**Background**
Teaching and research laboratories cool rotary evaporators and small reactors with tap water, which is wasteful and never cold enough for light solvents. They need a compact recirculating chiller: a bench unit that cools a tank of water-glycol mix and pumps it round outside equipment. We expect to sell 1,000 a year.

**Goals**
- Hold any setting from -15 °C to room temperature, within ±2 °C.
- In a 25 °C room, take at least 100 W from the user's equipment at -15 °C and 200 W at 20 °C.
- Deliver at least 2 L/min at -15 °C through 3 m of hose.
- Hold at least 4 L, with the level readable from outside. Overfilling must not wet the inside.
- Let the user change hoses without draining the tank.
- Stop by itself when the liquid is low or the cooling air is blocked.
- Let the user clean the air side monthly without tools, with a pull under 50 N.

**Constraints**
- At most 250 mm wide, 560 mm deep and 470 mm high, including everything that sticks out except the user's hoses and cord.
- At most 30 kg dry; two people carry it.
- Rear connections for hose of 8 mm bore.
- 110 V, 60 Hz, through a detachable cord to IEC 60320 (C13 connector); at most 6 A running, because bench outlets are shared.
- Rooms of 10 to 35 °C; liquid with up to 60% glycol.
- Refrigerant with a global warming potential below 150. If it is flammable, at most 150 g, so that no special room is needed.
- Laboratory safety to IEC 61010-1 and IEC 61010-2-011.
- Making cost at most 700 US dollars.

---

**What the cold end demands**

1. **Heat load.** I design for -20 °C, to keep 5 K in hand. The tank has about 0.2 m² of wall. Behind 20 mm of foam (0.035 W/m K) and 45 K it takes in 0.035 × 0.2 / 0.02 × 45 ≈ 16 W. The pump adds up to 30 W. The circuit must therefore lift about 150 W for the user's 100 W, and 230 W at 20 °C.

2. **Refrigerant: propane, R290.** R134a fails the warming limit. Isobutane would boil below room pressure at -30 °C and draw air in through any leak. Propane boils there at about 1.7 bar absolute. The charge is estimated at 60 g. Propane is flammable and heavier than air, and this shapes the cabinet.

**Fitting a tank and a compressor into 250 mm**

3. **Tank above compressor.** Beside a 134 mm compressor, a 250 mm cabinet leaves about 70 mm for the tank after its foam. Four litres then need a slab of some 300 × 190 mm. It could be made to fit, but its foam would lie against the hot shell, and the pump must sit lower than the liquid anyway. So the tank stands on a shelf at 177 mm, 10 mm clear of the compressor, with the pump below it.

4. **Air from front to back.** The condenser and two 120 mm fans stand in front. They blow over the compressor and out through side and rear slots.

5. **Electrics on top.** The highest brazed joint is at 297 mm and the electrics deck at 335 mm, so leaking propane sinks away from it. The rocker's contacts are sealed and the compressor relay is solid-state. The pressure cut-out and the compressor's start relay have to sit lower, so they are sealed types too.

**The cold tank**

6. **Tank.** It is 160 × 258 × 140 mm in 1.2 mm stainless 304, which bears glycol and welds cleanly. The inside section is 39,800 mm² and the standpipe 128 mm high: 5.1 L, less 0.3 L for the coil and fittings, gives 4.8 L at the overflow. A silicone sight tube shows the level through a slit in the left side.

7. **Coil in the tank.** A plate exchanger is smaller, but can freeze solid if the flow stops. A 10 × 1 mm stainless tube, about 3.5 m long, gives 0.1 m² in the liquid. From its highest turn it falls all the way to its outlet, so oil drains on. Both ends leave through the floor, which puts every joint below the electrics.

8. **Capillary, not an expansion valve.** It costs far less, which serves the price aim. Its bore is 0.7 mm. It is soldered along the suction line and wound round the accumulator, where it boils off liquid that leaves the coil. The price is a fixed setting, sized for the cold end.

**Getting rid of the heat**

9. **Condenser.** Nine copper hairpins make 18 upright tubes in three rows. The front row has 42 fins at 6 mm pitch, which a brush can clean; the two behind have 101 at 2.5 mm. Together they give about 1.5 m². Coarse fins throughout would give about half.

10. **Pressure.** I design for 25 bar; a cut-out in the compressor's live lead opens at 22 bar, whatever the relay does. Hoop stress in a hairpin is 2.5 × 6.44 / (2 × 0.75) = 10.7 MPa, low for soft copper.

**Moving the liquid**

11. **Magnetic pump.** A shaft seal would wear and drip beside the compressor. This pump is rated 22 L/min free flow and 0.3 bar. The 6 mm bore of the rear valves keeps real flow far below that. At 2 L/min and 15 mPa s, 3 m of 8 mm hose takes 32 × 0.015 × 3 × 0.66 / 0.008² ≈ 15 kPa, half the pump's head.

12. **Rear ports.** Ball valves on supply and return hold the liquid while hoses are changed. Acetal plates keep the cold ports off the steel panel.

**A cabinet without large tools**

13. **Folded steel.** Moulded sides would need large tools, hard to pay back at 1,000 a year. Each side and its two rounded posts are one 1.2 mm sheet. The base, rear panel and grille are 1.9 mm. Only the small corner caps, handles and lid are injection moulded.

14. **Grille.** Two magnetic catches hold it with about 30 N. The control panel's lower lip turns down as an apron, which shuts off the mains parts while the grille is away.

**How the pieces are made**

- Panels, base, shelf, deck and shroud: laser or turret, then press brake. One thickness per piece, holes clear of bends. Visible panels are powder coated; base, shelf, deck and brace are galvanised.
- Tank: laser-cut ends, rolled shell, TIG welds, passivated before the foam goes on.
- Coil, hairpins and lines: CNC tube bending, with straight ends for brazing.
- Fins: pressed, with end flanges that set the pitch.
- Ports, stubs, bosses and bush: turned from bar.
- Jackets: moulded foam with draft. Collar: moulded EPDM.
- Bought: compressor, drier, accumulator, cut-out, pump, fans, valves, probes, 24 V supply, relay, switch, inlet, hoses and fasteners.

**Order of assembly**

1. Lace and expand the condenser, braze it, rivet it into the shroud and add the fans.
2. Weld coil, stays and stubs into the tank; glue on the jackets; nut the tank to its shelf.
3. On the base, mount shroud, pump, compressor, discharge line and the pre-brazed low side. Lower the tank onto them.
4. Braze the last joints under nitrogen, clip the lines, leak test, evacuate and charge.
5. Fit the deck, probes, rear panel, hoses and insulation.
6. Fit the control panel; lay the wiring with top and sides open.
7. Fit sides, cover, collar, lid and grille. Test earth and insulation, then run.

**Check against the brief**

- Size: met. 227 mm over the corner caps, 509 mm from rocker to hose tails, 428 mm to the lid.
- Mass: about 26 kg estimated; to be weighed.
- Volume and visible level: met, 4.8 L at the overflow; the slit shows the level up to about 4.5 L.
- Overfilling: the overflow drains outside; fast pouring is to be tested.
- Temperature range and cooling power: to be tested. I estimate 160 W gross at -20 °C and 300 W at 20 °C.
- Stability: missed just above the float's trip; to be tested at higher levels. The compressor waits 3 minutes before a restart; 230 W × 180 s into 4.5 L at 3.5 kJ/L K is 2.6 K, or ±1.3 °C. Just above the float's trip only 3.1 L is left, which makes it ±1.9 °C and leaves too little for the switching band, so the float must trip higher before release.
- Flow: to be tested; the sum above leaves half the head for the valves, the inner hoses and the user's equipment together, and a 60% mix is thicker and leaves less.
- Hose change and 8 mm hose: met, with a valve each on supply and return, and tails for 8 mm bore.
- Low-liquid stop: provided by the float; to be tested.
- Blocked-air stop: missed. The cut-out's trip is to be tested, but it closes again at 16 bar, so the compressor may cycle while the air stays blocked. Before release, the power board must sense the open cut-out through an isolated input and hold the relay off until the user switches the unit off and on. The input's circuit, its 110 V lead and the insulation between that lead and the board's 24 V side have to be worked out.
- Cleaning pull: about 30 N through the paint; to be tested. On bare steel the two 3 kg catches would hold 59 N, so weaker ones must be fitted if the pull exceeds the 50 N allowed.
- Carrying: missed. The 30 kg allowed is 147 N per handle and IEC 61010-1 asks for four times the weight, 4 × 147 ≈ 590 N, but the design load is 150 N, so the chiller could be dropped. Before release, the snap-in handles must give way to recessed ones bolted through the sides, worked out and tested with the sheet round them at 590 N.
- Current: 4.7 A by the units' ratings, 3.9 A for the compressor and 0.8 A for the 24 V supply; to be tested in a 35 °C room.
- Mains inlet: met, C14, which takes the C13 connector.
- Room range and glycol: to be tested at 35 °C and 60%.
- Refrigerant: the type is met, as propane's warming potential is about 3 against a limit of 150; the charge is to be confirmed on the first unit.
- Safety standards: missed on the handles and open on the drip guard; the rest is to be tested.
- Cost: not costed; parts and labour have to be priced against the 700 dollars before release. Folded steel, the capillary and bought units serve it.

**Weak spots, accepted or still open**

- The coil runs below 0 °C at any setting, so plain water may grow ice on it.
- The float trips only about 1 mm above the coil, until it is raised.
- The foam's sides are 19.5 mm thick; at -20 °C they may sweat in humid rooms. They overhang the shelf, so drops could fall on the compressor's terminal box; this stays open until a drip guard covers it.
- There is no flow sensor.
- A little liquid stays in the pump and the sight tube after draining.
- The rear valves' bodies have only one 3 mm layer of the insulating tape used on the pump. Their levers leave 4.8 mm, and hose insulation of 9 mm would jam them. At -20 °C the tape may still sweat, and the bare stems may frost.

The model does not yet include the changes named above: it still has the snap-in handles and the low float trip, and it lacks the drip guard and the isolated input that senses the open cut-out.

design.py (build123d, millimetres) builds the pieces and their assembly, and ends with product, the parts list, where each made piece names the folder of its shop programs. Its other words: bodies: what moves as one, the first standing still; joins: how the copies of a body hold; joints: a tree, each at 0 in the pose drawn; holds_by: the pair that keeps a setting, or hand, or load; loose: taken away before the rest moves; order: each copy with the way it comes from, and how far; show: about six seconds of the product at work; yearly: how many are made in a year; spec: the ratings, loads, sizes and flows of such a product; harnesses: wires and cables with their ends, holds and runs, cut to length; fills: oil, gas, sand, potting or vacuum in a vessel, not drawn. Part 1 of 3:

FILE: design.py
"""Benchtop recirculating chiller: 4.5 L tank, R290 circuit, -20 C, 110 V."""
import math

from build123d import *


# Cabinet. Its sheets and lines have their origin on the floor under the middle of the front, so that each hole stands once.
WIDTH, DEPTH, HEIGHT, SIDES = 220, 465, 420, (-1, 1)
T, FRAME_T = 1.21, 1.9  # 18 and 14 gauge
BACK = DEPTH + FRAME_T  # outside of the rear panel
FOOT_H, FOOT_X, FOOT_Y = 15, 94, 68
BOTTOM, FLOOR = FOOT_H - T, FOOT_H + FRAME_T
SKIRT, BROW = 12, 16.2  # the cover's edge at the sides and over the control panel
REAR_SKIRT, LUG_W, LUG_Z = 18, 68, 399  # the cover laps outside the rear panel, so that a spill runs off
EAVE = HEIGHT - SKIRT
POST_R, POST_W, POST_RETURN = 12.5, 29.5, 14
PANEL_W, PANEL_LIP, SEAM_Z, SEAM = 160, 12, 309.2, 1
APRON_Y, APRON_H = 20, 23  # the control panel's lower lip turns down behind the catch
BASE_W, FRAME_Y = 214, 16
RAIL_X = PANEL_W / 2 + T + FRAME_T  # outside of the shelf and the deck
SLOT_W, SLOT_H, SLOT_PITCH, SLOT_Y = 4, 30, 11, 157
ROW_Z, ROW_PITCH, TOP_ROW_Z, SHORT_ROW, LONG_ROW = 60.5, 43.6, 361, 15, 24
SLIT_Y, SLIT_W, SLIT_Z, SLIT_BRIDGES = 138, 8, (252, 321), (272, 302)
HEX_W, HEX_H, HEX_PITCH, HEX_RISE, HEX_Z, HEX_ROWS = 39.5, 40, 46.2, 35, 50.5, 7
HANDLE_L, HANDLE_H, HANDLE_Y, HANDLE_Z, BEZEL_T = 98, 31, 238, 362, 2
POCKET_L, POCKET_H, POCKET_DEEP, POCKET_LAND, POCKET_WALL = 91, 26, 22, 5, 2.5
CAP_H, CAP_WALL, CAP_PROUD, CAP_LUG = 13.2, 3.3, 1.5, 2.5
FILLER, LID_D, LID_T, LID_GAP, COLLAR_D, COLLAR_T, COLLAR_BORE = (-32, 283), 66, 4.5, 2, 61, 1.2, 44
M3_CLEAR, M4_CLEAR, STUD_HOLE, RIVET_HOLE = 3.4, 4.5, 6.5, 4.1
CLINCH_M4, CLINCH_M6, STANDOFF_D, STANDOFF_H = 5.4, 8.7, 4.2, 10

# Controls; places are (across, up) from the middle of the overlay
OVERLAY_W, OVERLAY_H, OVERLAY_R, OVERLAY_T, OVERLAY_X, OVERLAY_Z = 109, 67, 3, 0.3, -12.5, 357
WINDOW, WINDOW_W, WINDOW_H, WINDOW_R, FILTER_T = (-12, 19.5), 64, 17, 1, 1.5
KEY_ROW, KEY_D, KEY_RISE, LAMP_D = -12, 11, 0.7, 3.2
KEY_SWITCH_H, LAMP_HOLE = 10.5, 4
KEYS = [(-33.5, KEY_ROW), (33.5, KEY_ROW), (0, KEY_ROW + 10.5), (0, KEY_ROW - 10.5)]
LAMPS = [(11 * (k - 1.5), KEY_ROW) for k in range(4)]
SWITCH_X, SWITCH_Z, SWITCH_CUT, SWITCH_THROW = 62, 372, (28.5, 22), 16
BOARD_T, DISPLAY_BOARD, POWER_BOARD = 1.6, (106, 66), (66, 54)
DISPLAY_HOLES = [(x, KEY_ROW + y) for x in (-47, 47) for y in (-13.5, 13.5)]
POWER_HOLES = [(x, y) for x in (-28, 28) for y in (-22, 22)]
SUPPLY_HOLES = [(x, y) for x in (-37, 37) for y in (-31, 31)]
RELAY_HOLES, CATCH_HOLES, INLET_HOLES = [(-23.8, 0), (23.8, 0)], [(-15, 6.9), (15, 6.9)], [(-20, 0), (20, 0)]
DECK_Z, DECK_Y, INLET_CUT = 335, (42, 155), (27.5, 32)

# What holds and ends the wiring
LEDGE_W, LEDGE_Y = 132, 23  # the deck's ledge keeps the supply's wires off the hot return bends
SADDLE_HOLE, SADDLE_H, POST_H, PAD_W, PAD_SEAT = 4.8, 5, 36, 20, 1  # tie holders
MAINS_X, MAINS_Y, PROBES_X, MOTORS_Y, LEDGE_LANE = 72, 105, 11, 146, 32  # the harnesses' lanes
EARTH_HOLE, EARTH_L, RING_T, LOCK_T = 4, 10, 0.8, 0.5
BOX, BOX_H, BOX_WALL, BOX_STEP, BOX_POST, CORD_AT = (55, 46), 17, 2, 2, (0, 15), (-18, -10)  # the compressor's terminal box

# Condenser: three staggered rows of six upright tubes in one serpentine through level fins
FIN_T, FIN_SPAN, FINS = 0.2, 246, 42
FIN_W, FIN_D, FIN_Y, FIN_Z, FIN_HOLE = 159, 65, 54.5, 39, 7.9
COARSE_D, DENSE_D, DENSE_FINS = 21.5, 43, 101  # one coarse row against dust, two dense rows behind it
FIN_TOP = FIN_Z + FIN_SPAN + FIN_T
PLATE_COLLAR = 2  # drawn out of the end plates round each tube
TUBE_PITCH, TUBE_TOP, LAP = 25, 297, 6  # LAP: depth of a brazed socket
COIL_TUBE, WIDE_TUBE, NARROW_TUBE, CAPILLARY = (10, 1), (7.94, 0.75), (6.35, 0.7), (2, 0.65)  # diameter and wall
TUBES = [((k - 2.25) * TUBE_PITCH * (-1) ** row, FIN_Y + (1 - row) * TUBE_PITCH * math.sin(math.radians(60))) for row in range(3) for k in range(6)]
COARSE_PACK, DENSE_PACK = (TUBES[12:], COARSE_D, FINS, False), (TUBES[:12], DENSE_D, DENSE_FINS, True)
FAN_Y, FAN_Z, FAN_T, FAN_FLANGE, FAN_BORE, FAN_PITCH, GUARD_T = 101, (102, 224), 25, 4, 115.6, 105, 1.6  # 120 mm fans

# Tank: 4.5 L under the overflow
SHELF_Z, FOAM = 177, 21
TANK_W, TANK_L, TANK_R, TANK_Y, TANK_H = 160, 258, 25, 313, 140
TANK_Z = SHELF_Z + FOAM
ROOF_Z = TANK_Z + TANK_H
NECK, NECK_H, STANDPIPE, STANDPIPE_H = (51, 1.5), 79, (12, 1), 128
COIL_X, COIL_Y, COIL_R, COIL_PITCH, COIL_TURNS, COIL_Z, COIL_END = 66, 115, 20, 12, 4, 222, 142  # half sizes of its oblong turns
STAY_W, STAY_H = 14, 84
COIL_OUT, LOOP_R = (-COIL_X, 348), 18.5  # LOOP_R: the capillary's turns round the accumulator
COIL_IN = (-32, COIL_OUT[1] + LOOP_R)
FEED, RETURN, OVERFLOW, SIGHT, VENT, PROBE, FLOAT = (-62, 398), (46, 404), (-30, 404), (-64, 200), (-15, 200), (-48, 385), (40, 250)
FLOOR_STUBS = [FEED, RETURN, OVERFLOW, SIGHT]
TANK_STUDS = [(s * x, TANK_Y + y) for s in SIDES for x, y in ((35, -113), (20, 113))]
STUB_D, STUB_L, STUB_BORE, SPIGOT_D = 12, 56, 8, 10  # its clip lies below the shelf's flange, where pincers reach it
VENT_L = FOAM
BOSS_H, BOSS_TAPPED, SENSOR_BOSS, FLOAT_BOSS = 22, 10, (14, 8, 1), (25, 20, 1.5)  # diameter, thread and pitch
LOW_LEVEL = 285  # the float stops pump and compressor before the coil runs dry
BUSH_L, BUSH_HEAD, BUSH_BORE = 8, 3, 2.1
HOSE, HOSE_BORE, BARB_L, LAGGING = (16, 3), 10, 20, 9
HOSE_R, SIGHT_R = 22, 31  # bends of the moulded elbows, and of the plain hose that shows the level
PORT_AF, PORT_HEX, PORT_THREAD, PORT_PITCH, PORT_TAPPED, PORT_CORE = 17, 15, 13.157, 1.337, 9.5, (11.8, 12)  # G1/4 to ISO 228
PORT_PLATE, PLATE_T, PLATE_HOLES, PORT_WINDOW = (60, 34), 4, [(-22, 0), (22, 0)], 27  # keeps a cold port off the steel
PORT_HOSE, PORT_BORE, PORT_SHANK, PORT_Z, OUTLET_Z = 8, 6, 11, 94, 130  # barb for hose of 8 mm bore
VALVE_L, VALVE_BALL, VALVE_AT, TAIL_HEX = 18, 10, 10, 6
PUMP_Z, PUMP_OUTLET, PUMP_R, PUMP_HALF = 55, 18, 29, 14
PUMP_HOLES = [(x, y) for x in (30, 60) for y in (-29, 29)]

# Refrigerant lines and hoses, as the corners of their centre lines. The charge is 60 g of R290.
# Both ends of the coil leave through the tank's floor, so that every joint lies below the electrics, in the fans' air.
COMPRESSOR_AT, MOUNTS = (10, 245), [(x, y) for x in (-35, 35) for y in (-85, 85)]  # 70 x 170 compressor foot
DISCHARGE, SUCTION, SOCKET_Z, CHARGING = (-90, 225), (93, 205), 98, (-68, 298, 85)
GAS_X, LINE_Y, LINE_Z, LOFT_Z, LINE_R, SUCTION_Z, SUCTION_R = -75, 116, 324, 410, 15, 124, 20
DRIER_D, DRIER_L, DRIER_Y, DRIER_Z = 19, 90, 140, 115
CAN_D, CAN_Z, CAN_OUTLET, CAN_STUD, CAN_LAGGING = 2 * LOOP_R - CAPILLARY[0], (43, 132), 28, 30, 12  # the accumulator
LOOP_PITCH, LOOP_TURNS, LOOP_Z = 3, 11.5, 108
LIQUID_X, BESIDE = TUBES[-1][0], (WIDE_TUBE[0] + CAPILLARY[0]) / 2
DISCHARGE_PATH = [(*TUBES[0], TUBE_TOP - LAP), (*TUBES[0], LINE_Z), (GAS_X, LINE_Y, LINE_Z), (GAS_X, LINE_Y, 55),
                  (DISCHARGE[0], 272, 55), (DISCHARGE[0], 272, 132), (*DISCHARGE, 132), (*DISCHARGE, SOCKET_Z - LAP)]
LIQUID_PATH = [(*TUBES[-1], TUBE_TOP - LAP), (*TUBES[-1], LINE_Z), (LIQUID_X, LINE_Y, LINE_Z), (LIQUID_X, LINE_Y, DRIER_Z + DRIER_L - LAP)]
SUCTION_PATH = [(COIL_OUT[0] + CAN_OUTLET - LAP, COIL_OUT[1], SUCTION_Z), (SUCTION[0], COIL_OUT[1], SUCTION_Z), (*SUCTION, SUCTION_Z), (*SUCTION, SOCKET_Z - LAP)]
# The warm capillary runs against the flow along the suction line and round the accumulator, and boils off what the coil leaves
CAPILLARY_LEAD = [(LIQUID_X, DRIER_Y, DRIER_Z + 8), (LIQUID_X, DRIER_Y, 88), (SUCTION[0] - BESIDE, 170, 88), (SUCTION[0] - BESIDE, 170, SUCTION_Z),
                  (SUCTION[0] - BESIDE, COIL_OUT[1] - BESIDE, SUCTION_Z), (-10, COIL_OUT[1] - BESIDE, SUCTION_Z),
                  (-45, COIL_OUT[1] - LOOP_R, LOOP_Z), (COIL_OUT[0], COIL_OUT[1] - LOOP_R, LOOP_Z)]
LOOP_END = LOOP_Z - LOOP_TURNS * LOOP_PITCH
CAPILLARY_TAIL = [(COIL_OUT[0], COIL_IN[1], LOOP_END), (*COIL_IN, LOOP_END), (*COIL_IN, COIL_END + 14)]
HAIRPIN_PATH = [(0, 0, TUBE_TOP), (0, 0, 24), (TUBE_PITCH, 0, 24), (TUBE_PITCH, 0, TUBE_TOP)]
RETURN_BEND_PATH = [(0, 0, -LAP), (0, 0, 19), (TUBE_PITCH, 0, 19), (TUBE_PITCH, 0, -LAP)]
HOSE_Z, HOSE_Y, OUTLET_Y = TANK_Z - STUB_L - 1, DEPTH - PLATE_T - PORT_HEX - 1, FEED[1] - PUMP_OUTLET
FEED_PATH = [(*FEED, HOSE_Z), (*FEED, PUMP_Z), (-PUMP_HALF - 1, FEED[1], PUMP_Z)]
SUPPLY_PATH = [(0, OUTLET_Y, PUMP_Z + PUMP_R + 1), (0, OUTLET_Y, OUTLET_Z), (0, HOSE_Y, OUTLET_Z)]
ELBOW_PATH = [(0, RETURN[1], HOSE_Z), (0, RETURN[1], PORT_Z), (0, HOSE_Y, PORT_Z)]
GLASS, SAG_Z = (-RAIL_X - HOSE[0] / 2, SLIT_Y), 80
SIGHT_PATH = [(*SIGHT, HOSE_Z), (*SIGHT, SAG_Z), (*GLASS, SAG_Z), (*GLASS, LOFT_Z), (*VENT, LOFT_Z), (*VENT, ROOF_Z + VENT_L + 1)]

X, Y, Z = Vector(1, 0, 0), Vector(0, 1, 0), Vector(0, 0, 1)
UP, DOWN = (Align.CENTER, Align.CENTER, Align.MIN), (Align.CENTER, Align.CENTER, Align.MAX)
FLIP = Rot(180, 0, 0)


def seat(at, facing):
    return Plane(at, z_dir=facing).location


def pattern(place, points, z=0):
    return [place * Pos(x, y, z) for x, y in points]


def behind(seats, stack):
    return [place * Pos(0, 0, -stack) * FLIP for place in seats]


def holder(at, facing, along):
    """A seat whose y lies along the wires."""
    return Plane(at, x_dir=along.cross(facing), z_dir=facing).location


def spans(pairs, z):
    return [Plane((*a, z), x_dir=Vector(b) - Vector(a), z_dir=Z).location for a, b in pairs]


# Places of the units
OVERLAY = Pos(OVERLAY_X, 0, OVERLAY_Z) * Rot(90, 0, 0)
SWITCH = Plane((SWITCH_X, 0, SWITCH_Z), x_dir=-Z, z_dir=-Y).location
HANDLES = [Plane((s * WIDTH / 2, HANDLE_Y, HANDLE_Z), x_dir=s * Y, z_dir=s * X).location for s in SIDES]
CAPS = [Pos(sx * (WIDTH / 2 - POST_R), DEPTH / 2 + sy * (DEPTH / 2 - POST_R), HEIGHT - T) * Rot(0, 0, 90 * k)
        for k, (sx, sy) in enumerate([(1, 1), (-1, 1), (-1, -1), (1, -1)])]
FEET = [Pos(s * FOOT_X, y, FOOT_H) for s in SIDES for y in (FOOT_Y, DEPTH - FOOT_Y)]
INLET = Plane((54, BACK, 382), x_dir=-X, z_dir=Y).location
# Earth studs: the sheet, a point of its bared face, the way the stud points, and the way each ring on it points
BONDS = [("Rear panel", (10, DEPTH, 368), -Y, {"inlet": Z}),
         ("Rear panel", (-32, DEPTH, 368), -Y, {"to deck": X, "to right": X + 2 * Z}),
         ("Rear panel", (-64, DEPTH, 368), -Y, {"to cover": 2 * X + Z, "to left": Z}),
         ("Rear panel", (48, DEPTH, 138), -Y, {"to base": X}),
         ("Base", (90, 440, FLOOR), Z, {"base": -X}),
         ("Deck", (RAIL_X, 125, DECK_Z - 16), X, {"deck": Z, "to compressor": -Z}),
         ("Deck", (30, LEDGE_LANE, DECK_Z), Z, {"to supply": -X, "to controls": X}),
         ("Control panel", (PANEL_W / 2 - T, 14, 341), -X, {"controls": Y}),
         ("Left panel", (-100, 415, EAVE), Z, {"left": Y}),
         ("Right panel", (100, 415, EAVE), Z, {"right": Y}),
         ("Top cover", (-55, 415, HEIGHT - T), -Z, {"cover": X})]
EARTHS = [seat(at, way) * Pos(0, 0, -FRAME_T if sheet in ("Rear panel", "Base", "Deck") else -T) for sheet, at, way, _ in BONDS[:-1]]
# A serrated washer under the rings bites into the sheet; another over them locks the nut
EARTH_WASHERS = [seat(at, way) * Pos(0, 0, over * (LOCK_T + RING_T * len(rings))) for over in (0, 1) for _, at, way, rings in BONDS]
PORTS = [Plane((x, DEPTH, z), x_dir=-X, z_dir=Y).location for x, z in [(0, OUTLET_Z), (RETURN[0], PORT_Z), (OVERFLOW[0], PORT_Z)]]
BALLS = [place * Pos(0, 0, VALVE_AT) for place in PORTS[:2]]
CLAMP_X, CLAMP_EYE = RAIL_X - FRAME_T, 7  # two P-clips inside the shelf's rails keep the lines' modes far above the compressor's 58 Hz
LINE_CLAMP, DRIER_CLAMP = (NARROW_TUBE[0], CLAMP_X + GAS_X), (DRIER_D, CLAMP_X - LIQUID_X)  # what it holds, and how far off the rail
CLAMPS = [Plane((s * CLAMP_X, y, SHELF_Z - 26), x_dir=Y, z_dir=-s * X).location for s, y in zip(SIDES, (LINE_Y, DRIER_Y))]
CATCHES = [Pos(0, FRAME_T, z) for z in (FLOOR, FIN_TOP + T)]
FANS = [Plane((0, FAN_Y + FAN_T, z), x_dir=X, z_dir=-Y).location for z in FAN_Z]
COMPRESSOR, PUMP = Pos(*COMPRESSOR_AT, FLOOR), Pos(0, FEED[1], FLOOR)
SUPPLY, RELAY, POWER = Pos(-36, 100, DECK_Z) * Rot(0, 0, -90), Pos(47, 67, DECK_Z), Pos(43, 125, DECK_Z - FRAME_T)
TERMINAL_BOX = Plane((70, 17.5, 65), x_dir=Y, z_dir=X).location  # its board, on the compressor
CORD_CLIP = TERMINAL_BOX * Pos(*CORD_AT) * Rot(0, 0, 90)  # a P-clip takes the pull off its terminals
BOX_TAPS = [CORD_CLIP * Pos(LINE_CLAMP[1] + CLAMP_EYE, 0), TERMINAL_BOX * Pos(*BOX_POST, BOX_H - BOX_WALL)]
STUBS = [Pos(*at, TANK_Z) * FLIP for at in FLOOR_STUBS]
STAYS = [Plane((s * (COIL_X + COIL_TUBE[0] / 2), TANK_Y + y, TANK_Z + T + STAY_H / 2), x_dir=Y, z_dir=s * X).location for s in SIDES for y in (-65, 65)]
# Each hose, and the ways in which the ears of its two clips point
HOSE_RUNS = [(0, SUPPLY_PATH, X, X), (0, FEED_PATH, -X, Z), (RETURN[0], ELBOW_PATH, X, X), (OVERFLOW[0], ELBOW_PATH, Y, -X), (0, SIGHT_PATH, -X, X)]
CLIPS = [Pos(x, 0, 0) * Plane(a, x_dir=ear, z_dir=Vector(b) - Vector(a)).location
         for x, path, *ears in HOSE_RUNS for (a, b), ear in zip((path[:2], path[:-3:-1]), ears)]

# Where the heads of screws and rivets bear
BASE_SCREWS = [seat((s * 96, DEPTH / 2 + y, BOTTOM), -Z) for s in SIDES for y in (-115, 0, 115)]
BRACE_SCREWS = [seat((s * 100, 27, EAVE), Z) for s in SIDES]
POST_SCREWS = [seat((s * 89, BACK, z), Y) for s in SIDES for z in (60, 220, 380)]
SILL_SCREWS = [seat((s * 50, BACK, 29), Y) for s in SIDES]
SHELF_SCREWS = [seat((s * 50, BACK, SHELF_Z - 14), Y) for s in SIDES]
COVER_SCREWS = [seat((s * 26, BACK + T, LUG_Z), Y) for s in SIDES]
PORT_SCREWS = [place for port in PORTS for place in pattern(port, PLATE_HOLES, FRAME_T)]
PANEL_SCREWS = [seat((s * (PANEL_W / 2 + T), 28, z), s * X) for s in SIDES for z in (325, 387)]
FAN_SCREWS = [fan * Pos(x * FAN_PITCH / 2, y * FAN_PITCH / 2, -GUARD_T) * FLIP for x in SIDES for fan in FANS for y in SIDES]
PUMP_SCREWS, RELAY_SCREWS = pattern(PUMP, PUMP_HOLES, 3), pattern(RELAY, RELAY_HOLES, 3)
SUPPLY_SCREWS = behind(pattern(SUPPLY, SUPPLY_HOLES), FRAME_T)
STANDOFFS = behind(pattern(OVERLAY, DISPLAY_HOLES), 0) + pattern(POWER, POWER_HOLES)
CATCH_STUDS = pattern(CATCHES[0], CATCH_HOLES, -FRAME_T) + pattern(CATCHES[1], CATCH_HOLES, -T)
SHROUD_FEET = {37: 40, 86: 22}  # place and width
SHROUD_RIVETS = [seat((s * 92, y, FOOT_H), -Z) for s in SIDES for y in SHROUD_FEET]
PLATE_RIVETS = [seat((s * (PANEL_W / 2 + T), y, z), s * X) for s in SIDES for y in (43, 88) for z in (FIN_Z - 11, FIN_TOP + 11)]
SHELF_RIVETS = [seat((s * RAIL_X, 92, SHELF_Z - z), s * X) for s in SIDES for z in (11, 26)]
DECK_RIVETS = [seat((s * RAIL_X, y, DECK_Z - 24), s * X) for s in SIDES for y in (64, 89)]
CLAMP_RIVETS = [place * Pos(off + CLAMP_EYE, 0, -FRAME_T) * FLIP for place, (_, off) in zip(CLAMPS, (LINE_CLAMP, DRIER_CLAMP))]
TIES = [Pos(*GLASS, z - 14) for z in (SHELF_Z, DECK_Z)]

# Tie holders: saddles and posts snap into the sheets, pads are glued into seats of the jacket
SADDLES = {"mains top": holder((RAIL_X, MAINS_Y, DECK_Z - 16), X, Z), "motors top": holder((RAIL_X, MOTORS_Y, DECK_Z - 16), X, Z),
           "ledge": holder((-18, LEDGE_LANE, DECK_Z), Z, X),
           "mains rail": holder((RAIL_X, MAINS_Y, SHELF_Z - 13), X, Z), "fan rail": holder((RAIL_X, 128, SHELF_Z - 13), X, Z),
           **{f"pump {k}": holder((RAIL_X, y, SHELF_Z - 13), X, Y) for k, y in enumerate((370, 275, 180), 1)}}
POSTS = {**{f"{name} post": holder((x, 94, DECK_Z), Z, Y) for name, x in (("mains", MAINS_X), ("probes", PROBES_X))}, "base post": holder((84, 155, FLOOR), Z, Y)}
PADS = {f"{name} {k}": holder((x, y, ROOF_Z + FOAM - PAD_SEAT), Z, Y)
        for name, x, places in (("mains", MAINS_X, (375, 290, 205)), ("probes", PROBES_X, (310, 190))) for k, y in enumerate(places, 1)}


# Features
def block(x, y, z, mode=Mode.ADD):
    """A box between two limits on each axis; a single number is a width about zero."""
    limits = [v if isinstance(v, tuple) else (-v / 2, v / 2) for v in (x, y, z)]
    with Locations(tuple(sum(v) / 2 for v in limits)):
        Box(*[abs(b - a) for a, b in limits], mode=mode)


def rod(d, length, place=(0, 0, 0), mode=Mode.ADD):
    with Locations(place):
        Cylinder(d / 2, abs(length), align=UP if length > 0 else DOWN, mode=mode)


def holes(d, places, reach=7):
    with Locations(*places):
        Cylinder(d / 2, 2 * reach, mode=Mode.SUBTRACT)


def flange(corner, out, up, width, height, t=T, r=None, relief=False):
    """A square bend and its leg. The sheet runs along `out` to `corner`, the middle of the outside edge, and turns to `up`."""
    outer = (r or t) + t
    plane = Plane(corner, x_dir=out, z_dir=out.cross(up))
    if relief:
        with Locations(plane * Pos(0, t / 2)):
            Box(2 * outer, t, width + 3, mode=Mode.SUBTRACT)
        with Locations(*[plane * Pos(-outer - 0.2, t / 2, s * (width + 1.5) / 2) for s in SIDES]):
            Box(1, t, 1.5, align=(Align.MIN, Align.CENTER, Align.CENTER), mode=Mode.SUBTRACT)
            Cylinder(0.75, t, rotation=(90, 0, 0), mode=Mode.SUBTRACT)
    with BuildPart() as bend:
        with BuildSketch(plane):
            with Locations((-outer, outer)):
                Circle(outer)
                Circle(outer - t, mode=Mode.SUBTRACT)
                Rectangle(outer, outer, align=(Align.MIN, Align.MAX), mode=Mode.INTERSECT)
            with Locations((0, outer)):
                Rectangle(t, height - outer, align=(Align.MAX, Align.MIN))
        extrude(amount=width / 2, both=True)
    add(bend.part)


def turned(*profile):
    """A solid of revolution about z, from (radius, z) corners."""
    with BuildPart() as piece:
        with BuildSketch(Plane.XZ):
            Polygon(*profile, align=None)
        revolve(axis=Axis.Z)
    return piece.part


def ring(d, bore, length):
    return turned((bore / 2, 0), (d / 2, 0), (d / 2, length), (bore / 2, length))


def route(corners, r):
    """The lines and arcs of a path whose corners are bent to radius r."""
    points = [Vector(c) for c in corners]
    at, path = points[0], []
    for before, corner, after in zip(points, points[1:], points[2:]):
        a, b = (corner - before).normalized(), (after - corner).normalized()
        setback = r * math.tan(math.radians(a.get_angle(b)) / 2)
        if (corner - a * setback - at).length > 0.01:
            path.append(Edge.make_line(at, corner - a * setback))
        at = corner + b * setback
        path.append(Edge.make_tangent_arc(corner - a * setback, a, at))
    return path + [Edge.make_line(at, points[-1])]


def tube(size, path):
    d, wall = size
    with BuildPart() as piece:
        with BuildSketch(Plane(path[0] @ 0, z_dir=path[0] % 0)):
            Circle(d / 2)
            Circle(d / 2 - wall, mode=Mode.SUBTRACT)
        sweep(path=Wire(path))
    return piece.part


def sleeve(bore, *corners, r=HOSE_R):
    return tube((bore + 2 * LAGGING, LAGGING), route(corners, r))


def barb(hose, start, length):
    """Corners of a hose tail from its root to its tip: two crests 1 mm over the hose's bore."""
    r, tip = hose / 2, start + length
    return [(r, start), (r, tip - 10), (r + 0.5, tip - 9.2), (r, tip - 5), (r + 0.5, tip - 4.2), (r - 0.2, tip)]


# Cabinet
def make_base():
    t = FRAME_T
    with BuildPart() as base:
        block(BASE_W - 4 * t, (FRAME_Y, DEPTH - 2 * t), (FOOT_H, FLOOR))
        block(PANEL_W, (3, FRAME_Y), (FOOT_H, FLOOR))  # the sill that the grille stands on
        for s in SIDES:
            flange((s * BASE_W / 2, DEPTH / 2, FOOT_H), s * X, Z, DEPTH - 2 * FRAME_Y, 22, t)
        flange((0, DEPTH, FOOT_H), Y, Z, PANEL_W, 22, t)
        holes(CLINCH_M6, FEET + pattern(COMPRESSOR, MOUNTS))
        holes(CLINCH_M4, BASE_SCREWS + SILL_SCREWS + PUMP_SCREWS)
        holes(RIVET_HOLE, SHROUD_RIVETS)
        holes(STUD_HOLE, [(*COIL_OUT, FLOOR)])
        holes(3, CATCH_STUDS)
        holes(EARTH_HOLE, EARTHS)
        holes(SADDLE_HOLE, POSTS.values())
    return base.part


def side_panel(s):
    """One sheet: the side, its two rounded posts, and flanges under the base and the cover."""
    x, tall, middle = s * WIDTH / 2, EAVE - BOTTOM, (EAVE + BOTTOM) / 2
    rows = [(ROW_Z + k * ROW_PITCH, range(LONG_ROW if k < 3 else SHORT_ROW)) for k in range(6)] + [(TOP_ROW_Z, range(SHORT_ROW, LONG_ROW))]
    with BuildPart() as side:
        with BuildSketch(Plane.YZ.offset(x)):
            with Locations((DEPTH / 2, middle)):
                Rectangle(DEPTH - 2 * POST_R, tall)
            with Locations(*[(SLOT_Y + k * SLOT_PITCH, z) for z, columns in rows for k in columns]):
                SlotOverall(SLOT_H, SLOT_W, rotation=90, mode=Mode.SUBTRACT)
            with Locations((HANDLE_Y, HANDLE_Z)):
                RectangleRounded(POCKET_L + 0.6, POCKET_H + 0.6, 2, mode=Mode.SUBTRACT)
            if s < 0:  # level window, parted by two bridges
                limits = [SLIT_Z[0] - 1, *SLIT_BRIDGES, SLIT_Z[1] + 1]
                for low, high in zip(limits, limits[1:]):
                    with Locations((SLIT_Y, (low + high) / 2)):
                        RectangleRounded(SLIT_W, high - low - 2, 1, mode=Mode.SUBTRACT)
        extrude(amount=-s * T)
        flange((x, 0, middle), -Y, -s * X, tall, POST_W - 2 * T, r=POST_R - T)
        flange((x - s * POST_W, 0, middle), -s * X, Y, tall, POST_RETURN)
        flange((x, DEPTH, middle), Y, -s * X, tall, POST_W, r=POST_R - T)
        flange((x, DEPTH / 2, EAVE), Z, -s * X, DEPTH - 2 * FRAME_Y, 17, relief=True)
        flange((x, DEPTH / 2, BOTTOM), -Z, -s * X, 260, 22, relief=True)
        holes(M4_CLEAR, BASE_SCREWS + BRACE_SCREWS)
        holes(CLINCH_M4, POST_SCREWS)
        holes(EARTH_HOLE, EARTHS)
    return side.part


def make_left_panel():
    return side_panel(-1)


def make_right_panel():
    return side_panel(1)


def make_rear_panel():
    with BuildPart() as rear:
        with BuildSketch(Plane.XZ.offset(-DEPTH)):
            with Locations((0, BOTTOM)):
                RectangleRounded(WIDTH - 2 * POST_R - 2, EAVE - BOTTOM - 0.5, 3, align=(Align.CENTER, Align.MIN))
            vents = [(k * SLOT_PITCH, ROW_Z - 3) for k in range(-7, 8)] + [(k * SLOT_PITCH, OUTLET_Z + 3) for k in range(-7, -3)]
            with Locations(*vents):
                SlotOverall(SLOT_H, SLOT_W, rotation=90, mode=Mode.SUBTRACT)
        extrude(amount=-FRAME_T)
        with BuildSketch(INLET):
            RectangleRounded(*INLET_CUT, 2)  # IEC 60320 C14 with fuse
        extrude(amount=-FRAME_T, mode=Mode.SUBTRACT)
        holes(M4_CLEAR, POST_SCREWS + SILL_SCREWS + SHELF_SCREWS + PORT_SCREWS)
        holes(CLINCH_M4, COVER_SCREWS)
        holes(M3_CLEAR, pattern(INLET, INLET_HOLES))
        holes(PORT_WINDOW, PORTS)
        holes(EARTH_HOLE, EARTHS)
    return rear.part


def make_top_cover():
    with BuildPart() as cover:
        with BuildSketch(Plane.XY.offset(HEIGHT)):
            with Locations((0, DEPTH / 2)):
                RectangleRounded(WIDTH, DEPTH, POST_R)
            with Locations(FILLER):
                Circle(NECK[0] / 2 + 0.5, mode=Mode.SUBTRACT)
        extrude(amount=-T)
        for s in SIDES:
            flange((s * WIDTH / 2, DEPTH / 2, HEIGHT), s * X, -Z, DEPTH - 2 * FRAME_Y, SKIRT, relief=True)
        flange((0, 0, HEIGHT), -Y, -Z, WIDTH - 2 * FRAME_Y, SKIRT, relief=True)
        block(PANEL_W, (0, T), (HEIGHT - BROW + 2 * T, EAVE))
        flange((0, 0, HEIGHT - BROW), -Z, Y, PANEL_W, 8)  # lip that slides under the brace
        block(PANEL_W, (DEPTH, BACK - T), (HEIGHT - T, HEIGHT))
        flange((0, BACK + T, HEIGHT), Y, -Z, PANEL_W, REAR_SKIRT)
        block(LUG_W, (BACK, BACK + T), (LUG_Z - 10, EAVE))  # lug for the two screws
        holes(CLINCH_M4, COVER_SCREWS)
    return cover.part


def make_brace():  # ties the sides together at the top
    with BuildPart() as brace:
        block(WIDTH - 6, (FRAME_Y, 38), (EAVE - 2 * T, EAVE - T))
        block(PANEL_W - 2, (3, FRAME_Y), (EAVE - 2 * T, EAVE - T))
        fillet(brace.edges().filter_by(Axis.Z), 1.5)
        holes(CLINCH_M4, BRACE_SCREWS)
    return brace.part


def make_control_panel():
    low, high, width = SEAM_Z + SEAM / 2, HEIGHT - BROW - SEAM, PANEL_W - 4 * T - 1
    with BuildPart() as panel:
        block(PANEL_W - 4 * T, (0, T), (low + 2 * T, high - 2 * T))
        for s, z, lip in zip(SIDES, (low, high), (APRON_Y - 2 * T, PANEL_LIP)):
            flange((0, 0, z), s * Z, Y, width, lip)
            flange((s * PANEL_W / 2, 0, (low + high) / 2), s * X, Y, high - low - 4 * T - 1, 36)
        flange((0, APRON_Y, low + T), Y, -Z, width, APRON_H)  # shuts off the mains parts while the grille is off
        with BuildSketch(OVERLAY):
            with Locations(WINDOW):
                RectangleRounded(WINDOW_W + 5, WINDOW_H + 5, 1)
            with Locations(*KEYS):
                Circle(8.5)  # lets the film flex onto the key switch
            with Locations(*LAMPS):
                Circle(LAMP_HOLE / 2)
        with BuildSketch(SWITCH):
            Rectangle(*SWITCH_CUT)
        extrude(amount=-T, mode=Mode.SUBTRACT)
        holes(STANDOFF_D, STANDOFFS)
        holes(CLINCH_M4, PANEL_SCREWS)
        holes(EARTH_HOLE, EARTHS)
    return panel.part


def make_grille():
    t, high = FRAME_T, SEAM_Z - SEAM / 2
    w, h = HEX_W / 2, HEX_H / 2
    with BuildPart() as grille:
        block(PANEL_W - 4 * t, (0, t), (BOTTOM, high))
        for s in SIDES:  # its lips stand on the sill
            flange((s * PANEL_W / 2, 0, (FLOOR + high) / 2), s * X, Y, high - FLOOR, PANEL_LIP, t)
        with BuildSketch(Plane.XZ):
            for row in range(HEX_ROWS):
                with Locations((0, HEX_Z + row * HEX_RISE)), GridLocations(HEX_PITCH, 0, 3 + row % 2, 1):
                    Polygon((0, -h), (w, -h / 2), (w, h / 2), (0, h), (-w, h / 2), (-w, -h / 2), align=None)
            Rectangle(2 * HEX_PITCH + HEX_W, 2 * HEIGHT, mode=Mode.INTERSECT)
        extrude(amount=-t, mode=Mode.SUBTRACT)
    return grille.part


def cap_hollow(way):
    """The room inside a cap, from its lug upward (1) or downward (-1); it opens with the draft."""
    with BuildPart() as hollow:
        with BuildSketch(Plane.XY.offset(min(0, way * CAP_LUG))):
            with Locations((POST_R + 0.1, POST_R + 0.1)):
                RectangleRounded(100, 100, POST_R + 0.1, align=Align.MAX)
        extrude(amount=way * SKIRT, taper=-0.6)
    return hollow.part


def make_corner_cap():
    """Origin: the post's axis, on the cover's underside."""
    outer = POST_R + CAP_WALL
    with BuildPart() as cap:
        with BuildSketch(Plane.XY.offset(T + CAP_PROUD - CAP_H)) as plan:
            with Locations((outer, outer)):
                Rectangle(POST_W + CAP_WALL, POST_W + CAP_WALL, align=Align.MAX)
            fillet(plan.vertices().sort_by_distance((outer, outer))[0], outer)
        extrude(amount=CAP_H, taper=1)
        fillet(cap.edges().group_by(Axis.Z)[-1], 0.8)
        add([cap_hollow(1), cap_hollow(-1)], mode=Mode.SUBTRACT)
        with BuildSketch():  # leaves a lug under the cover's corner
            with Locations((POST_R + 0.1, POST_R + 0.1)):
                Rectangle(50, 50, align=Align.MAX)
            Rectangle(outer, outer, align=Align.MIN, mode=Mode.SUBTRACT)
            Circle(8, mode=Mode.SUBTRACT)
            Circle(3.5)
        extrude(amount=-CAP_LUG, mode=Mode.SUBTRACT)
    return cap.part


def pocket(inset, top):
    with BuildPart() as shape:
        with BuildSketch(Plane.XY.offset(top)):
            RectangleRounded(POCKET_L - 2 * inset, POCKET_H - 2 * inset, 3.8 - inset)
        extrude(amount=inset - POCKET_DEEP - top, taper=1)
        split(bisect_by=Plane((0, -POCKET_H / 2, -POCKET_LAND), z_dir=Y + Z).offset(inset))  # the fingers' ramp
        fillet(shape.faces().filter_by(lambda face: face.normal_at().Z < -0.5).edges(), 0.8)
    return shape.part


def make_handle():
    """Origin: the middle of the cut-out, on the panel's face; y is up."""
    with BuildPart() as handle:
        with BuildSketch():
            RectangleRounded(HANDLE_L, HANDLE_H, 2)
        extrude(amount=BEZEL_T, taper=2)
        fillet(handle.edges().group_by(Axis.Z)[-1], 0.6)
        add(pocket(0, 0))
        with BuildSketch(Plane.YZ.offset(-16), Plane.YZ.offset(16)):  # snap barbs behind the panel
            edge = POCKET_H / 2 - 0.2
            Polygon((edge, -4.8), (edge + 1.2, -T - 0.85), (edge + 1.2, -T - 0.35), (edge, -T - 0.35), align=None)
            mirror(about=Plane.YZ)
        extrude(amount=8, both=True)
        add(pocket(POCKET_WALL, BEZEL_T), mode=Mode.SUBTRACT)
    return handle.part


def make_lid():
    """Origin: the shoulder that rests on the collar."""
    r, plug, top = LID_D / 2, COLLAR_BORE / 2 - 0.3, LID_GAP + LID_T
    with BuildPart() as lid:
        add(turned((0, top - 2.2), (plug - 2, top - 2.2), (plug - 1.8, -12), (plug - 0.8, -12), (plug - 0.2, -10), (plug, 0), (plug + 1.6, 0),
                   (plug + 1.7, top - 2.2), (r - 2.3, top - 2.2), (r - 2.2, LID_GAP), (r, LID_GAP), (r - 0.1, top), (0, top)))
        fillet(lid.edges().filter_by(GeomType.CIRCLE).group_by(Axis.Z)[-2], 0.6)
        fillet(lid.edges().group_by(Axis.Z)[-1], 1.2)
    return lid.part


def make_collar():
    """Origin: on the cover. Two ribs on its sleeve grip the filler neck."""
    r, bore = NECK[0] / 2 - NECK[1], COLLAR_BORE / 2
    sleeve = [(bore + 0.5, -5), (bore + 0.6, -14), (r - 0.4, -14), (r + 0.5, -11.5), (r + 0.1, -10), (r + 0.5, -7.5), (r + 0.1, -6), (r + 0.1, 0)]
    return turned(*sleeve, (COLLAR_D / 2, 0), (COLLAR_D / 2 - 0.5, COLLAR_T), (bore, COLLAR_T))


def make_overlay():
    with BuildPart() as overlay:
        with BuildSketch():
            RectangleRounded(OVERLAY_W, OVERLAY_H, OVERLAY_R)
            with Locations(WINDOW):
                RectangleRounded(WINDOW_W, WINDOW_H, WINDOW_R, mode=Mode.SUBTRACT)
            with Locations(*LAMPS):
                Circle(LAMP_D / 2, mode=Mode.SUBTRACT)
        extrude(amount=OVERLAY_T)
        for z, mode in ((OVERLAY_T, Mode.ADD), (0, Mode.SUBTRACT)):  # embossed keys
            with Locations(*pattern(Pos(), KEYS, z)):
                Cone(KEY_D / 2 + KEY_RISE, KEY_D / 2, KEY_RISE, align=UP, mode=mode)
    return overlay.part


def plate(size, t, r, points=(), d=3.2):
    with BuildPart() as piece:
        with BuildSketch():
            RectangleRounded(*size, r)
        extrude(amount=t)
        if points:
            holes(d, points)
    return piece.part


def make_display_filter():
    return plate((WINDOW_W + 4, WINDOW_H + 4), FILTER_T, WINDOW_R)


def make_display_board():
    return plate(DISPLAY_BOARD, BOARD_T, 2, DISPLAY_HOLES)


def make_power_board():
    return plate(POWER_BOARD, BOARD_T, 2, POWER_HOLES)


# Frame
def make_shroud():  # ducts the condenser to the fans and carries shelf, deck and control panel
    x, low, high = PANEL_W / 2, FLOOR + 2 * T, FIN_TOP + T
    with BuildPart() as shroud:
        block(PANEL_W - 2 * T, (FAN_Y - T, FAN_Y), (low, high))
        for s in SIDES:
            flange((s * (x + T), FAN_Y, (low + high) / 2), s * X, -Y, high - low, FAN_Y - FRAME_Y)
            block((s * x, s * (x + T)), (FRAME_Y, FAN_Y - 4), (high, DECK_Z - 2 * FRAME_T))
            block((s * x, s * (x + T)), (FRAME_Y, DECK_Y[0] - 2), (high, 395))
            for y, width in SHROUD_FEET.items():
                flange((s * x, y, FLOOR), -Z, s * X, width, 20)
        holes(FAN_BORE, behind(FANS, -FAN_T))
        holes(CLINCH_M4, behind(FAN_SCREWS, FAN_T))
        holes(RIVET_HOLE, SHROUD_RIVETS + PLATE_RIVETS + SHELF_RIVETS + DECK_RIVETS)
        holes(M4_CLEAR, PANEL_SCREWS)
    return shroud.part


def channel(z, ends, leg):
    """A level tray whose sides turn down outside the shroud."""
    block(2 * RAIL_X - 4 * FRAME_T, ends, (z - FRAME_T, z))
    for s in SIDES:
        flange((s * RAIL_X, sum(ends) / 2, z), s * X, -Z, ends[1] - ends[0], leg, FRAME_T)


def tie_slots():
    with Locations(*[tie * Pos(HOSE[0] / 2, s * (HOSE[0] / 2 + 1.25)) for tie in TIES for s in SIDES]):
        Box(6, 2.5, 5, mode=Mode.SUBTRACT)


def make_shelf():
    t, front, leg = FRAME_T, TANK_Y - TANK_L / 2 - FOAM, 34
    with BuildPart() as shelf:
        channel(SHELF_Z, (front, DEPTH - 2 * t), leg)
        flange((0, DEPTH, SHELF_Z), Y, -Z, PANEL_W - 10, 22, t)
        for s in SIDES:  # rails that reach past the fans
            block((s * RAIL_X, s * (RAIL_X - t)), (84, front), (SHELF_Z - leg, SHELF_Z - 2 * t))
        holes(STUB_D + 6, pattern(Pos(), [*FLOOR_STUBS, COIL_IN, COIL_OUT], SHELF_Z))
        holes(STUD_HOLE, pattern(Pos(), TANK_STUDS, SHELF_Z))
        holes(CLINCH_M4, SHELF_SCREWS)
        holes(RIVET_HOLE, SHELF_RIVETS + CLAMP_RIVETS)
        holes(SADDLE_HOLE, SADDLES.values())
        tie_slots()
    return shelf.part


def make_deck():  # keeps the electrics above every refrigerant joint
    with BuildPart() as deck:
        channel(DECK_Z, DECK_Y, 32)
        block(LEDGE_W, (LEDGE_Y, DECK_Y[0]), (DECK_Z - FRAME_T, DECK_Z))
        fillet(deck.edges().filter_by(Axis.Z).group_by(Axis.Y)[0], 4)
        holes(M3_CLEAR, SUPPLY_SCREWS)
        holes(CLINCH_M4, RELAY_SCREWS)
        holes(STANDOFF_D, STANDOFFS)
        holes(RIVET_HOLE, DECK_RIVETS)
        holes(EARTH_HOLE, EARTHS)
        holes(SADDLE_HOLE, (SADDLES | POSTS).values())
        tie_slots()
    return deck.part


# Refrigerant circuit
def fin_pack(tubes, depth, count, collars):
    y, pitch = (tubes[0][1] + tubes[-1][1]) / 2, FIN_SPAN / (count - 1)
    with BuildPart() as gap:  # each fin's end flanges set the pitch
        block(FIN_W - 2 * FIN_T, (y - depth, y + depth), (FIN_T, pitch))
        if collars:
            holes(FIN_HOLE + 2 * FIN_T, tubes)
    with BuildPart() as pack:
        block(FIN_W, (y - depth / 2, y + depth / 2), (0, FIN_SPAN + FIN_T))
        holes(FIN_HOLE, tubes, FIN_TOP)
        add([Pos(0, 0, k * pitch) * gap.part for k in range(count - 1)], mode=Mode.SUBTRACT)
    return pack.part


def make_fin_pack():  # its pitch is more than a drawn collar spans, so its holes are plain
    return fin_pack(*COARSE_PACK)


def make_dense_fin_pack():
    return fin_pack(*DENSE_PACK)


def end_plate(z, up):
    """A tube sheet that lies against the fins at height z; its sides turn away from them."""
    front, rear = FIN_Y - FIN_D / 2, FAN_Y - T
    block(PANEL_W - 4 * T, (front, rear), (z, z + up * T))
    for s in SIDES:
        flange((s * PANEL_W / 2, (front + rear) / 2, z), s * X, up * Z, rear - front - 4, 18)
    for at in TUBES:
        rod(FIN_HOLE + T, up * (T + PLATE_COLLAR), (*at, z))
    holes(FIN_HOLE, pattern(Pos(), TUBES, z))
    holes(RIVET_HOLE, PLATE_RIVETS)


def make_lower_end_plate():
    with BuildPart() as sheet:
        end_plate(FIN_Z, -1)
        flange((0, FIN_Y - FIN_D / 2 - 2 * T, FIN_Z), -Y, -Z, PANEL_W - 6, 21)  # apron before the hairpins
    return sheet.part


def make_upper_end_plate():
    with BuildPart() as sheet:
        end_plate(FIN_TOP, 1)
        block(PANEL_W - 4 * T, (3, FIN_Y - FIN_D / 2), (FIN_TOP, FIN_TOP + T))  # shuts warm air off from the grille
        holes(3, CATCH_STUDS)
    return sheet.part


def make_hairpin():
    return tube(WIDE_TUBE, route(HAIRPIN_PATH, TUBE_PITCH / 2))


def make_return_bend():
    return tube(NARROW_TUBE, route(RETURN_BEND_PATH, TUBE_PITCH / 2))


def make_discharge_line():
    return tube(NARROW_TUBE, route(DISCHARGE_PATH, LINE_R))


def make_liquid_line():
    return tube(NARROW_TUBE, route(LIQUID_PATH, LINE_R))


def make_suction_line():
    return tube(WIDE_TUBE, route(SUCTION_PATH, SUCTION_R))


def capillary_path():
    r, turns = SUCTION_R - BESIDE, Plane((*COIL_OUT, LOOP_Z), x_dir=-Y, z_dir=-Z) * Edge.make_helix(LOOP_PITCH, LOOP_Z - LOOP_END, LOOP_R)
    return route(CAPILLARY_LEAD, r) + [turns] + route(CAPILLARY_TAIL, r)


def make_capillary():
    return tube(CAPILLARY, capillary_path())


def evaporator_path():
    """Fed at the top, it falls all the way to its outlet, so that no oil lies in it."""
    turn = [Vector(x * COIL_X, TANK_Y + y * COIL_Y) for x, y in ((-1, -1), (1, -1), (1, 1), (-1, 1))]
    plan = [Vector(COIL_OUT), *turn * COIL_TURNS, *turn[:2], Vector(COIL_X, COIL_IN[1]), Vector(COIL_IN)]
    corners, z = [(*COIL_OUT, COIL_END - LAP), (*COIL_OUT, COIL_Z)], COIL_Z
    for a, b in zip(plan, plan[1:]):
        z += (b - a).length * COIL_PITCH / (4 * (COIL_X + COIL_Y))
        corners.append(b + Z * z)
    return route([*corners, (*COIL_IN, COIL_END)], COIL_R)


def make_evaporator():
    return tube(COIL_TUBE, evaporator_path())


def make_coil_stay():  # stands on the tank's floor and carries every turn
    return plate((STAY_W, STAY_H), T, 1)


def make_capillary_bush():
    r, head, bore = WIDE_TUBE[0] / 2, COIL_TUBE[0] / 2, BUSH_BORE / 2
    return turned((bore, -BUSH_L), (r - 0.4, -BUSH_L), (r, 0.4 - BUSH_L), (r, 0), (head, 0), (head, BUSH_HEAD), (bore, BUSH_HEAD))

# Tank
FLOOR_HOLES = [*[(at, SPIGOT_D + 0.2, STUB_D + 0.4) for at in FLOOR_STUBS],  # place, hole in the sheet, hole in the foam
               *[(at, COIL_TUBE[0] + 0.2, COIL_TUBE[0] + 0.4) for at in (COIL_IN, COIL_OUT)]]
LOWER_HOLES = FLOOR_HOLES + [(at, 0, 12.4) for at in TANK_STUDS]
ROOF_HOLES = [(VENT, SPIGOT_D + 0.2, STUB_D + 0.4), (FILLER, NECK[0] - 2 * NECK[1], NECK[0] + 0.4),
              *[(at, size - pitch, d + 0.4) for at, (d, size, pitch) in ((PROBE, SENSOR_BOSS), (FLOAT, FLOAT_BOSS))]]


def tank_plan(grown=0):
    with BuildSketch() as plan:
        with Locations((0, TANK_Y)):
            RectangleRounded(TANK_W + 2 * grown, TANK_L + 2 * grown, TANK_R + grown)
    return plan.sketch


def make_tank_shell():
    with BuildPart() as shell:
        extrude(tank_plan(), TANK_H - 2 * T)
        extrude(tank_plan(-T), TANK_H, mode=Mode.SUBTRACT)
        block(0.1, (TANK_Y, DEPTH), (0, TANK_H), Mode.SUBTRACT)  # root gap of the welded seam
    return shell.part


def tank_end(openings):
    with BuildPart() as end:
        extrude(tank_plan(), T)
        for at, d, _ in openings:
            holes(d, [at])
    return end.part


def make_tank_floor():
    return tank_end(FLOOR_HOLES)


def make_tank_roof():
    return tank_end(ROOF_HOLES)


def foam_pins(way, openings):
    return [seat((*at, 0), way * Z) * Cone(d / 2 + 0.4, d / 2, FOAM, align=UP, mode=Mode.PRIVATE) for at, _, d in openings]


def jacket_hollow():
    with BuildPart() as hollow:
        extrude(tank_plan(0.1), TANK_H, taper=-1)
        add(foam_pins(-1, LOWER_HOLES))
    return hollow.part


def make_lower_jacket():
    with BuildPart() as tub:
        extrude(Pos(0, 0, TANK_H) * tank_plan(FOAM + 1), -TANK_H - FOAM, taper=1)
        fillet(tub.edges().group_by(Axis.Z)[0], 10)
        add(jacket_hollow(), mode=Mode.SUBTRACT)
    return tub.part


def make_upper_jacket(openings=ROOF_HOLES):
    with BuildPart() as pad:
        extrude(tank_plan(FOAM + 1), FOAM, taper=1)
        fillet(pad.edges().group_by(Axis.Z)[-1], 14)
        for pin in foam_pins(1, openings):
            add(pin, mode=Mode.SUBTRACT)
        with BuildSketch(Plane.XY.offset(FOAM - PAD_SEAT)), Locations(*[(place.position.X, place.position.Y) for place in PADS.values()]):
            RectangleRounded(PAD_W + 0.4, PAD_W + 0.4, 2)  # seats of the tie pads
        extrude(amount=PAD_SEAT, taper=-20, mode=Mode.SUBTRACT)
    return pad.part


def make_filler_neck():
    return ring(NECK[0], NECK[0] - 2 * NECK[1], NECK_H)


def make_standpipe():
    return ring(STANDPIPE[0], STANDPIPE[0] - 2 * STANDPIPE[1], STANDPIPE_H)


def make_tank_stub(length=STUB_L):
    return turned((STUB_BORE / 2, -T), (SPIGOT_D / 2, -T), (SPIGOT_D / 2, 0), (STUB_D / 2, 0), (STUB_D / 2, length),
                  *barb(HOSE_BORE, length, BARB_L), (STUB_BORE / 2, length + BARB_L))


def make_vent_stub():
    return make_tank_stub(VENT_L)


def tapped_boss(d, size, pitch):
    with BuildPart() as boss:
        add(ring(d, size - pitch, BOSS_H))
        rod(size, -BOSS_TAPPED, (0, 0, BOSS_H), Mode.SUBTRACT)
    return boss.part


def make_sensor_boss():
    return tapped_boss(*SENSOR_BOSS)


def make_float_boss():
    return tapped_boss(*FLOAT_BOSS)


def make_port():  # origin: the face that its valve or tail draws against the port plate
    with BuildPart() as port:
        add(hexagon(PORT_AF, PORT_HEX))
        add(turned((0, PORT_HEX), *barb(HOSE_BORE, PORT_HEX, BARB_L), (0, PORT_HEX + BARB_L)))
        rod(*PORT_CORE, mode=Mode.SUBTRACT)
        rod(PORT_THREAD, PORT_TAPPED, mode=Mode.SUBTRACT)
        Hole(STUB_BORE / 2)
    return port.part


def make_port_plate():
    with BuildPart() as piece:
        add(plate(PORT_PLATE, PLATE_T, 4, PLATE_HOLES, M4_CLEAR))
        Hole(6.7)
    return piece.part


# Bought units, by their outsides and mountings only
MOTOR_TERMINALS = {pin: (19, -15 + 11 * k, 0) for k, pin in enumerate(["L", "N", "PE"])}  # on the compressor's terminal board


def make_compressor():  # origin: on the base, between its four mounts
    with BuildPart() as compressor:
        with BuildSketch(Plane.XY.offset(12)):
            SlotOverall(156, 130, rotation=90)
        extrude(amount=136)
        fillet(compressor.edges().filter_by(Plane.XY), 42)
        with BuildSketch(Plane.XY.offset(92)):  # the shell's welded seam
            SlotOverall(160, 134, rotation=90)
        extrude(amount=6)
        add(Pos(0, 0, 11) * plate((100, 200), 2.5, 15, MOUNTS, 19))
        add(TERMINAL_BOX * Pos(0, 0, -BOX_STEP) * plate(BOX, -13, 3))  # holds the start relay and the overload
        add(TERMINAL_BOX * plate([size - 2 * BOX_WALL - 0.6 for size in BOX], -BOX_STEP, 1))
        for at in MOTOR_TERMINALS.values():
            rod(7, 3, TERMINAL_BOX * Pos(*at))
        rod(8, BOX_H - BOX_WALL, TERMINAL_BOX * Pos(*BOX_POST))
        for place in BOX_TAPS:
            rod(4, -9, place, Mode.SUBTRACT)
        for at, size in ((DISCHARGE, WIDE_TUBE), (SUCTION, COIL_TUBE)):
            x, y, z = Vector(*at, SOCKET_Z) - COMPRESSOR.position
            add(tube(size, route([(x / 3, y, z - 21), (x, y, z - 21), (x, y, z)], 14)))
        add(seat(Vector(CHARGING) - COMPRESSOR.position, X) * ring(WIDE_TUBE[0], WIDE_TUBE[0] - 2 * WIDE_TUBE[1], 40))
    return compressor.part


def make_terminal_cover():  # origin: on the terminal board
    d, height = LINE_CLAMP
    with BuildPart() as cover:
        with Locations((0, 0, -BOX_STEP)):
            add(plate(BOX, BOX_H + BOX_STEP, 3, [(*BOX_POST, BOX_H)], M4_CLEAR))
            add(plate([size - 2 * BOX_WALL for size in BOX], BOX_H + BOX_STEP - BOX_WALL, 1), mode=Mode.SUBTRACT)
        with BuildSketch(Plane.YZ.offset(-BOX[0] / 2)), Locations((CORD_AT[1], 0)):  # it drops over the wires
            SlotCenterToCenter(2 * height, d + 4, rotation=90)
        extrude(amount=BOX_WALL, mode=Mode.SUBTRACT)
    return cover.part


def make_grommet():
    return turned((6, 0), (14, 0), (14, 11), (9.5, 11), (9.5, 13.5), (11.5, 13.5), (9.5, 19), (6, 19))


def make_charging_valve():
    with BuildPart() as valve:
        add(turned((0, -LAP), (NARROW_TUBE[0] / 2, -LAP), (NARROW_TUBE[0] / 2, 14), (5, 14), (5, 22), (0, 22)))
        add(Pos(0, 0, 22) * hexagon(13, 10))
    return valve.part


def make_drier():  # the liquid enters at the side; the top socket takes the pressure switch
    r, small, large, side, inlet = DRIER_D / 2, BUSH_BORE / 2, NARROW_TUBE[0] / 2 + 0.05, LINE_Y - DRIER_Y, DRIER_L - 23
    with BuildPart() as drier:
        add(turned((0, 0), (2, 0), (2, 7), (r, 17), (r, DRIER_L - 16), (4, DRIER_L - 8), (4, DRIER_L), (0, DRIER_L)))
        add(tube(WIDE_TUBE, route([(0, 0, inlet), (0, side, inlet), (0, side, DRIER_L)], 12)))
        rod(6, r + 1, seat((0, 0, inlet), -Y), Mode.SUBTRACT)
        add(turned((0, 0), (small, 0), (small, 7), (r - 0.8, 17), (r - 0.8, DRIER_L - 16), (large, DRIER_L - 8), (large, DRIER_L), (0, DRIER_L)),
            mode=Mode.SUBTRACT)
    return drier.part


CUT_OUT, CUT_OUT_TABS = Pos(LIQUID_X, DRIER_Y, DRIER_Z + DRIER_L), {"1": (0, -4, 66), "2": (0, 4, 66)}


def make_pressure_switch():
    with BuildPart() as switch:
        add(turned((0, -LAP), (NARROW_TUBE[0] / 2, -LAP), (NARROW_TUBE[0] / 2, 28), (10, 32), (10, 58), (0, 58)))
        with Locations(*CUT_OUT_TABS.values()):
            Box(6.3, 0.8, 8, align=DOWN)
    return switch.part


def make_accumulator():  # origin: on the floor under its axis; its baffle and oil bleed are left out
    r, neck, (low, high), foot = CAN_D / 2, COIL_TUBE[0] / 2 + 0.05, CAN_Z, FLOOR + FOAM
    with BuildPart() as can:
        add(turned((0, foot - CAN_STUD), (2.5, foot - CAN_STUD), (2.5, foot), (6, foot), (6, low), (r, low + 3), (r, high - 2), (6, high), (6, COIL_END), (0, COIL_END)))
        rod(COIL_TUBE[0], CAN_OUTLET, seat((0, 0, SUCTION_Z), X))
        rod(WIDE_TUBE[0] + 0.1, CAN_OUTLET, seat((0, 0, SUCTION_Z), X), Mode.SUBTRACT)
        add(turned((0, low + 1.5), (6, low + 1.5), (r - 1.2, low + 4), (r - 1.2, high - 3), (neck, high - 1.5), (neck, COIL_END), (0, COIL_END)),
            mode=Mode.SUBTRACT)
    return can.part
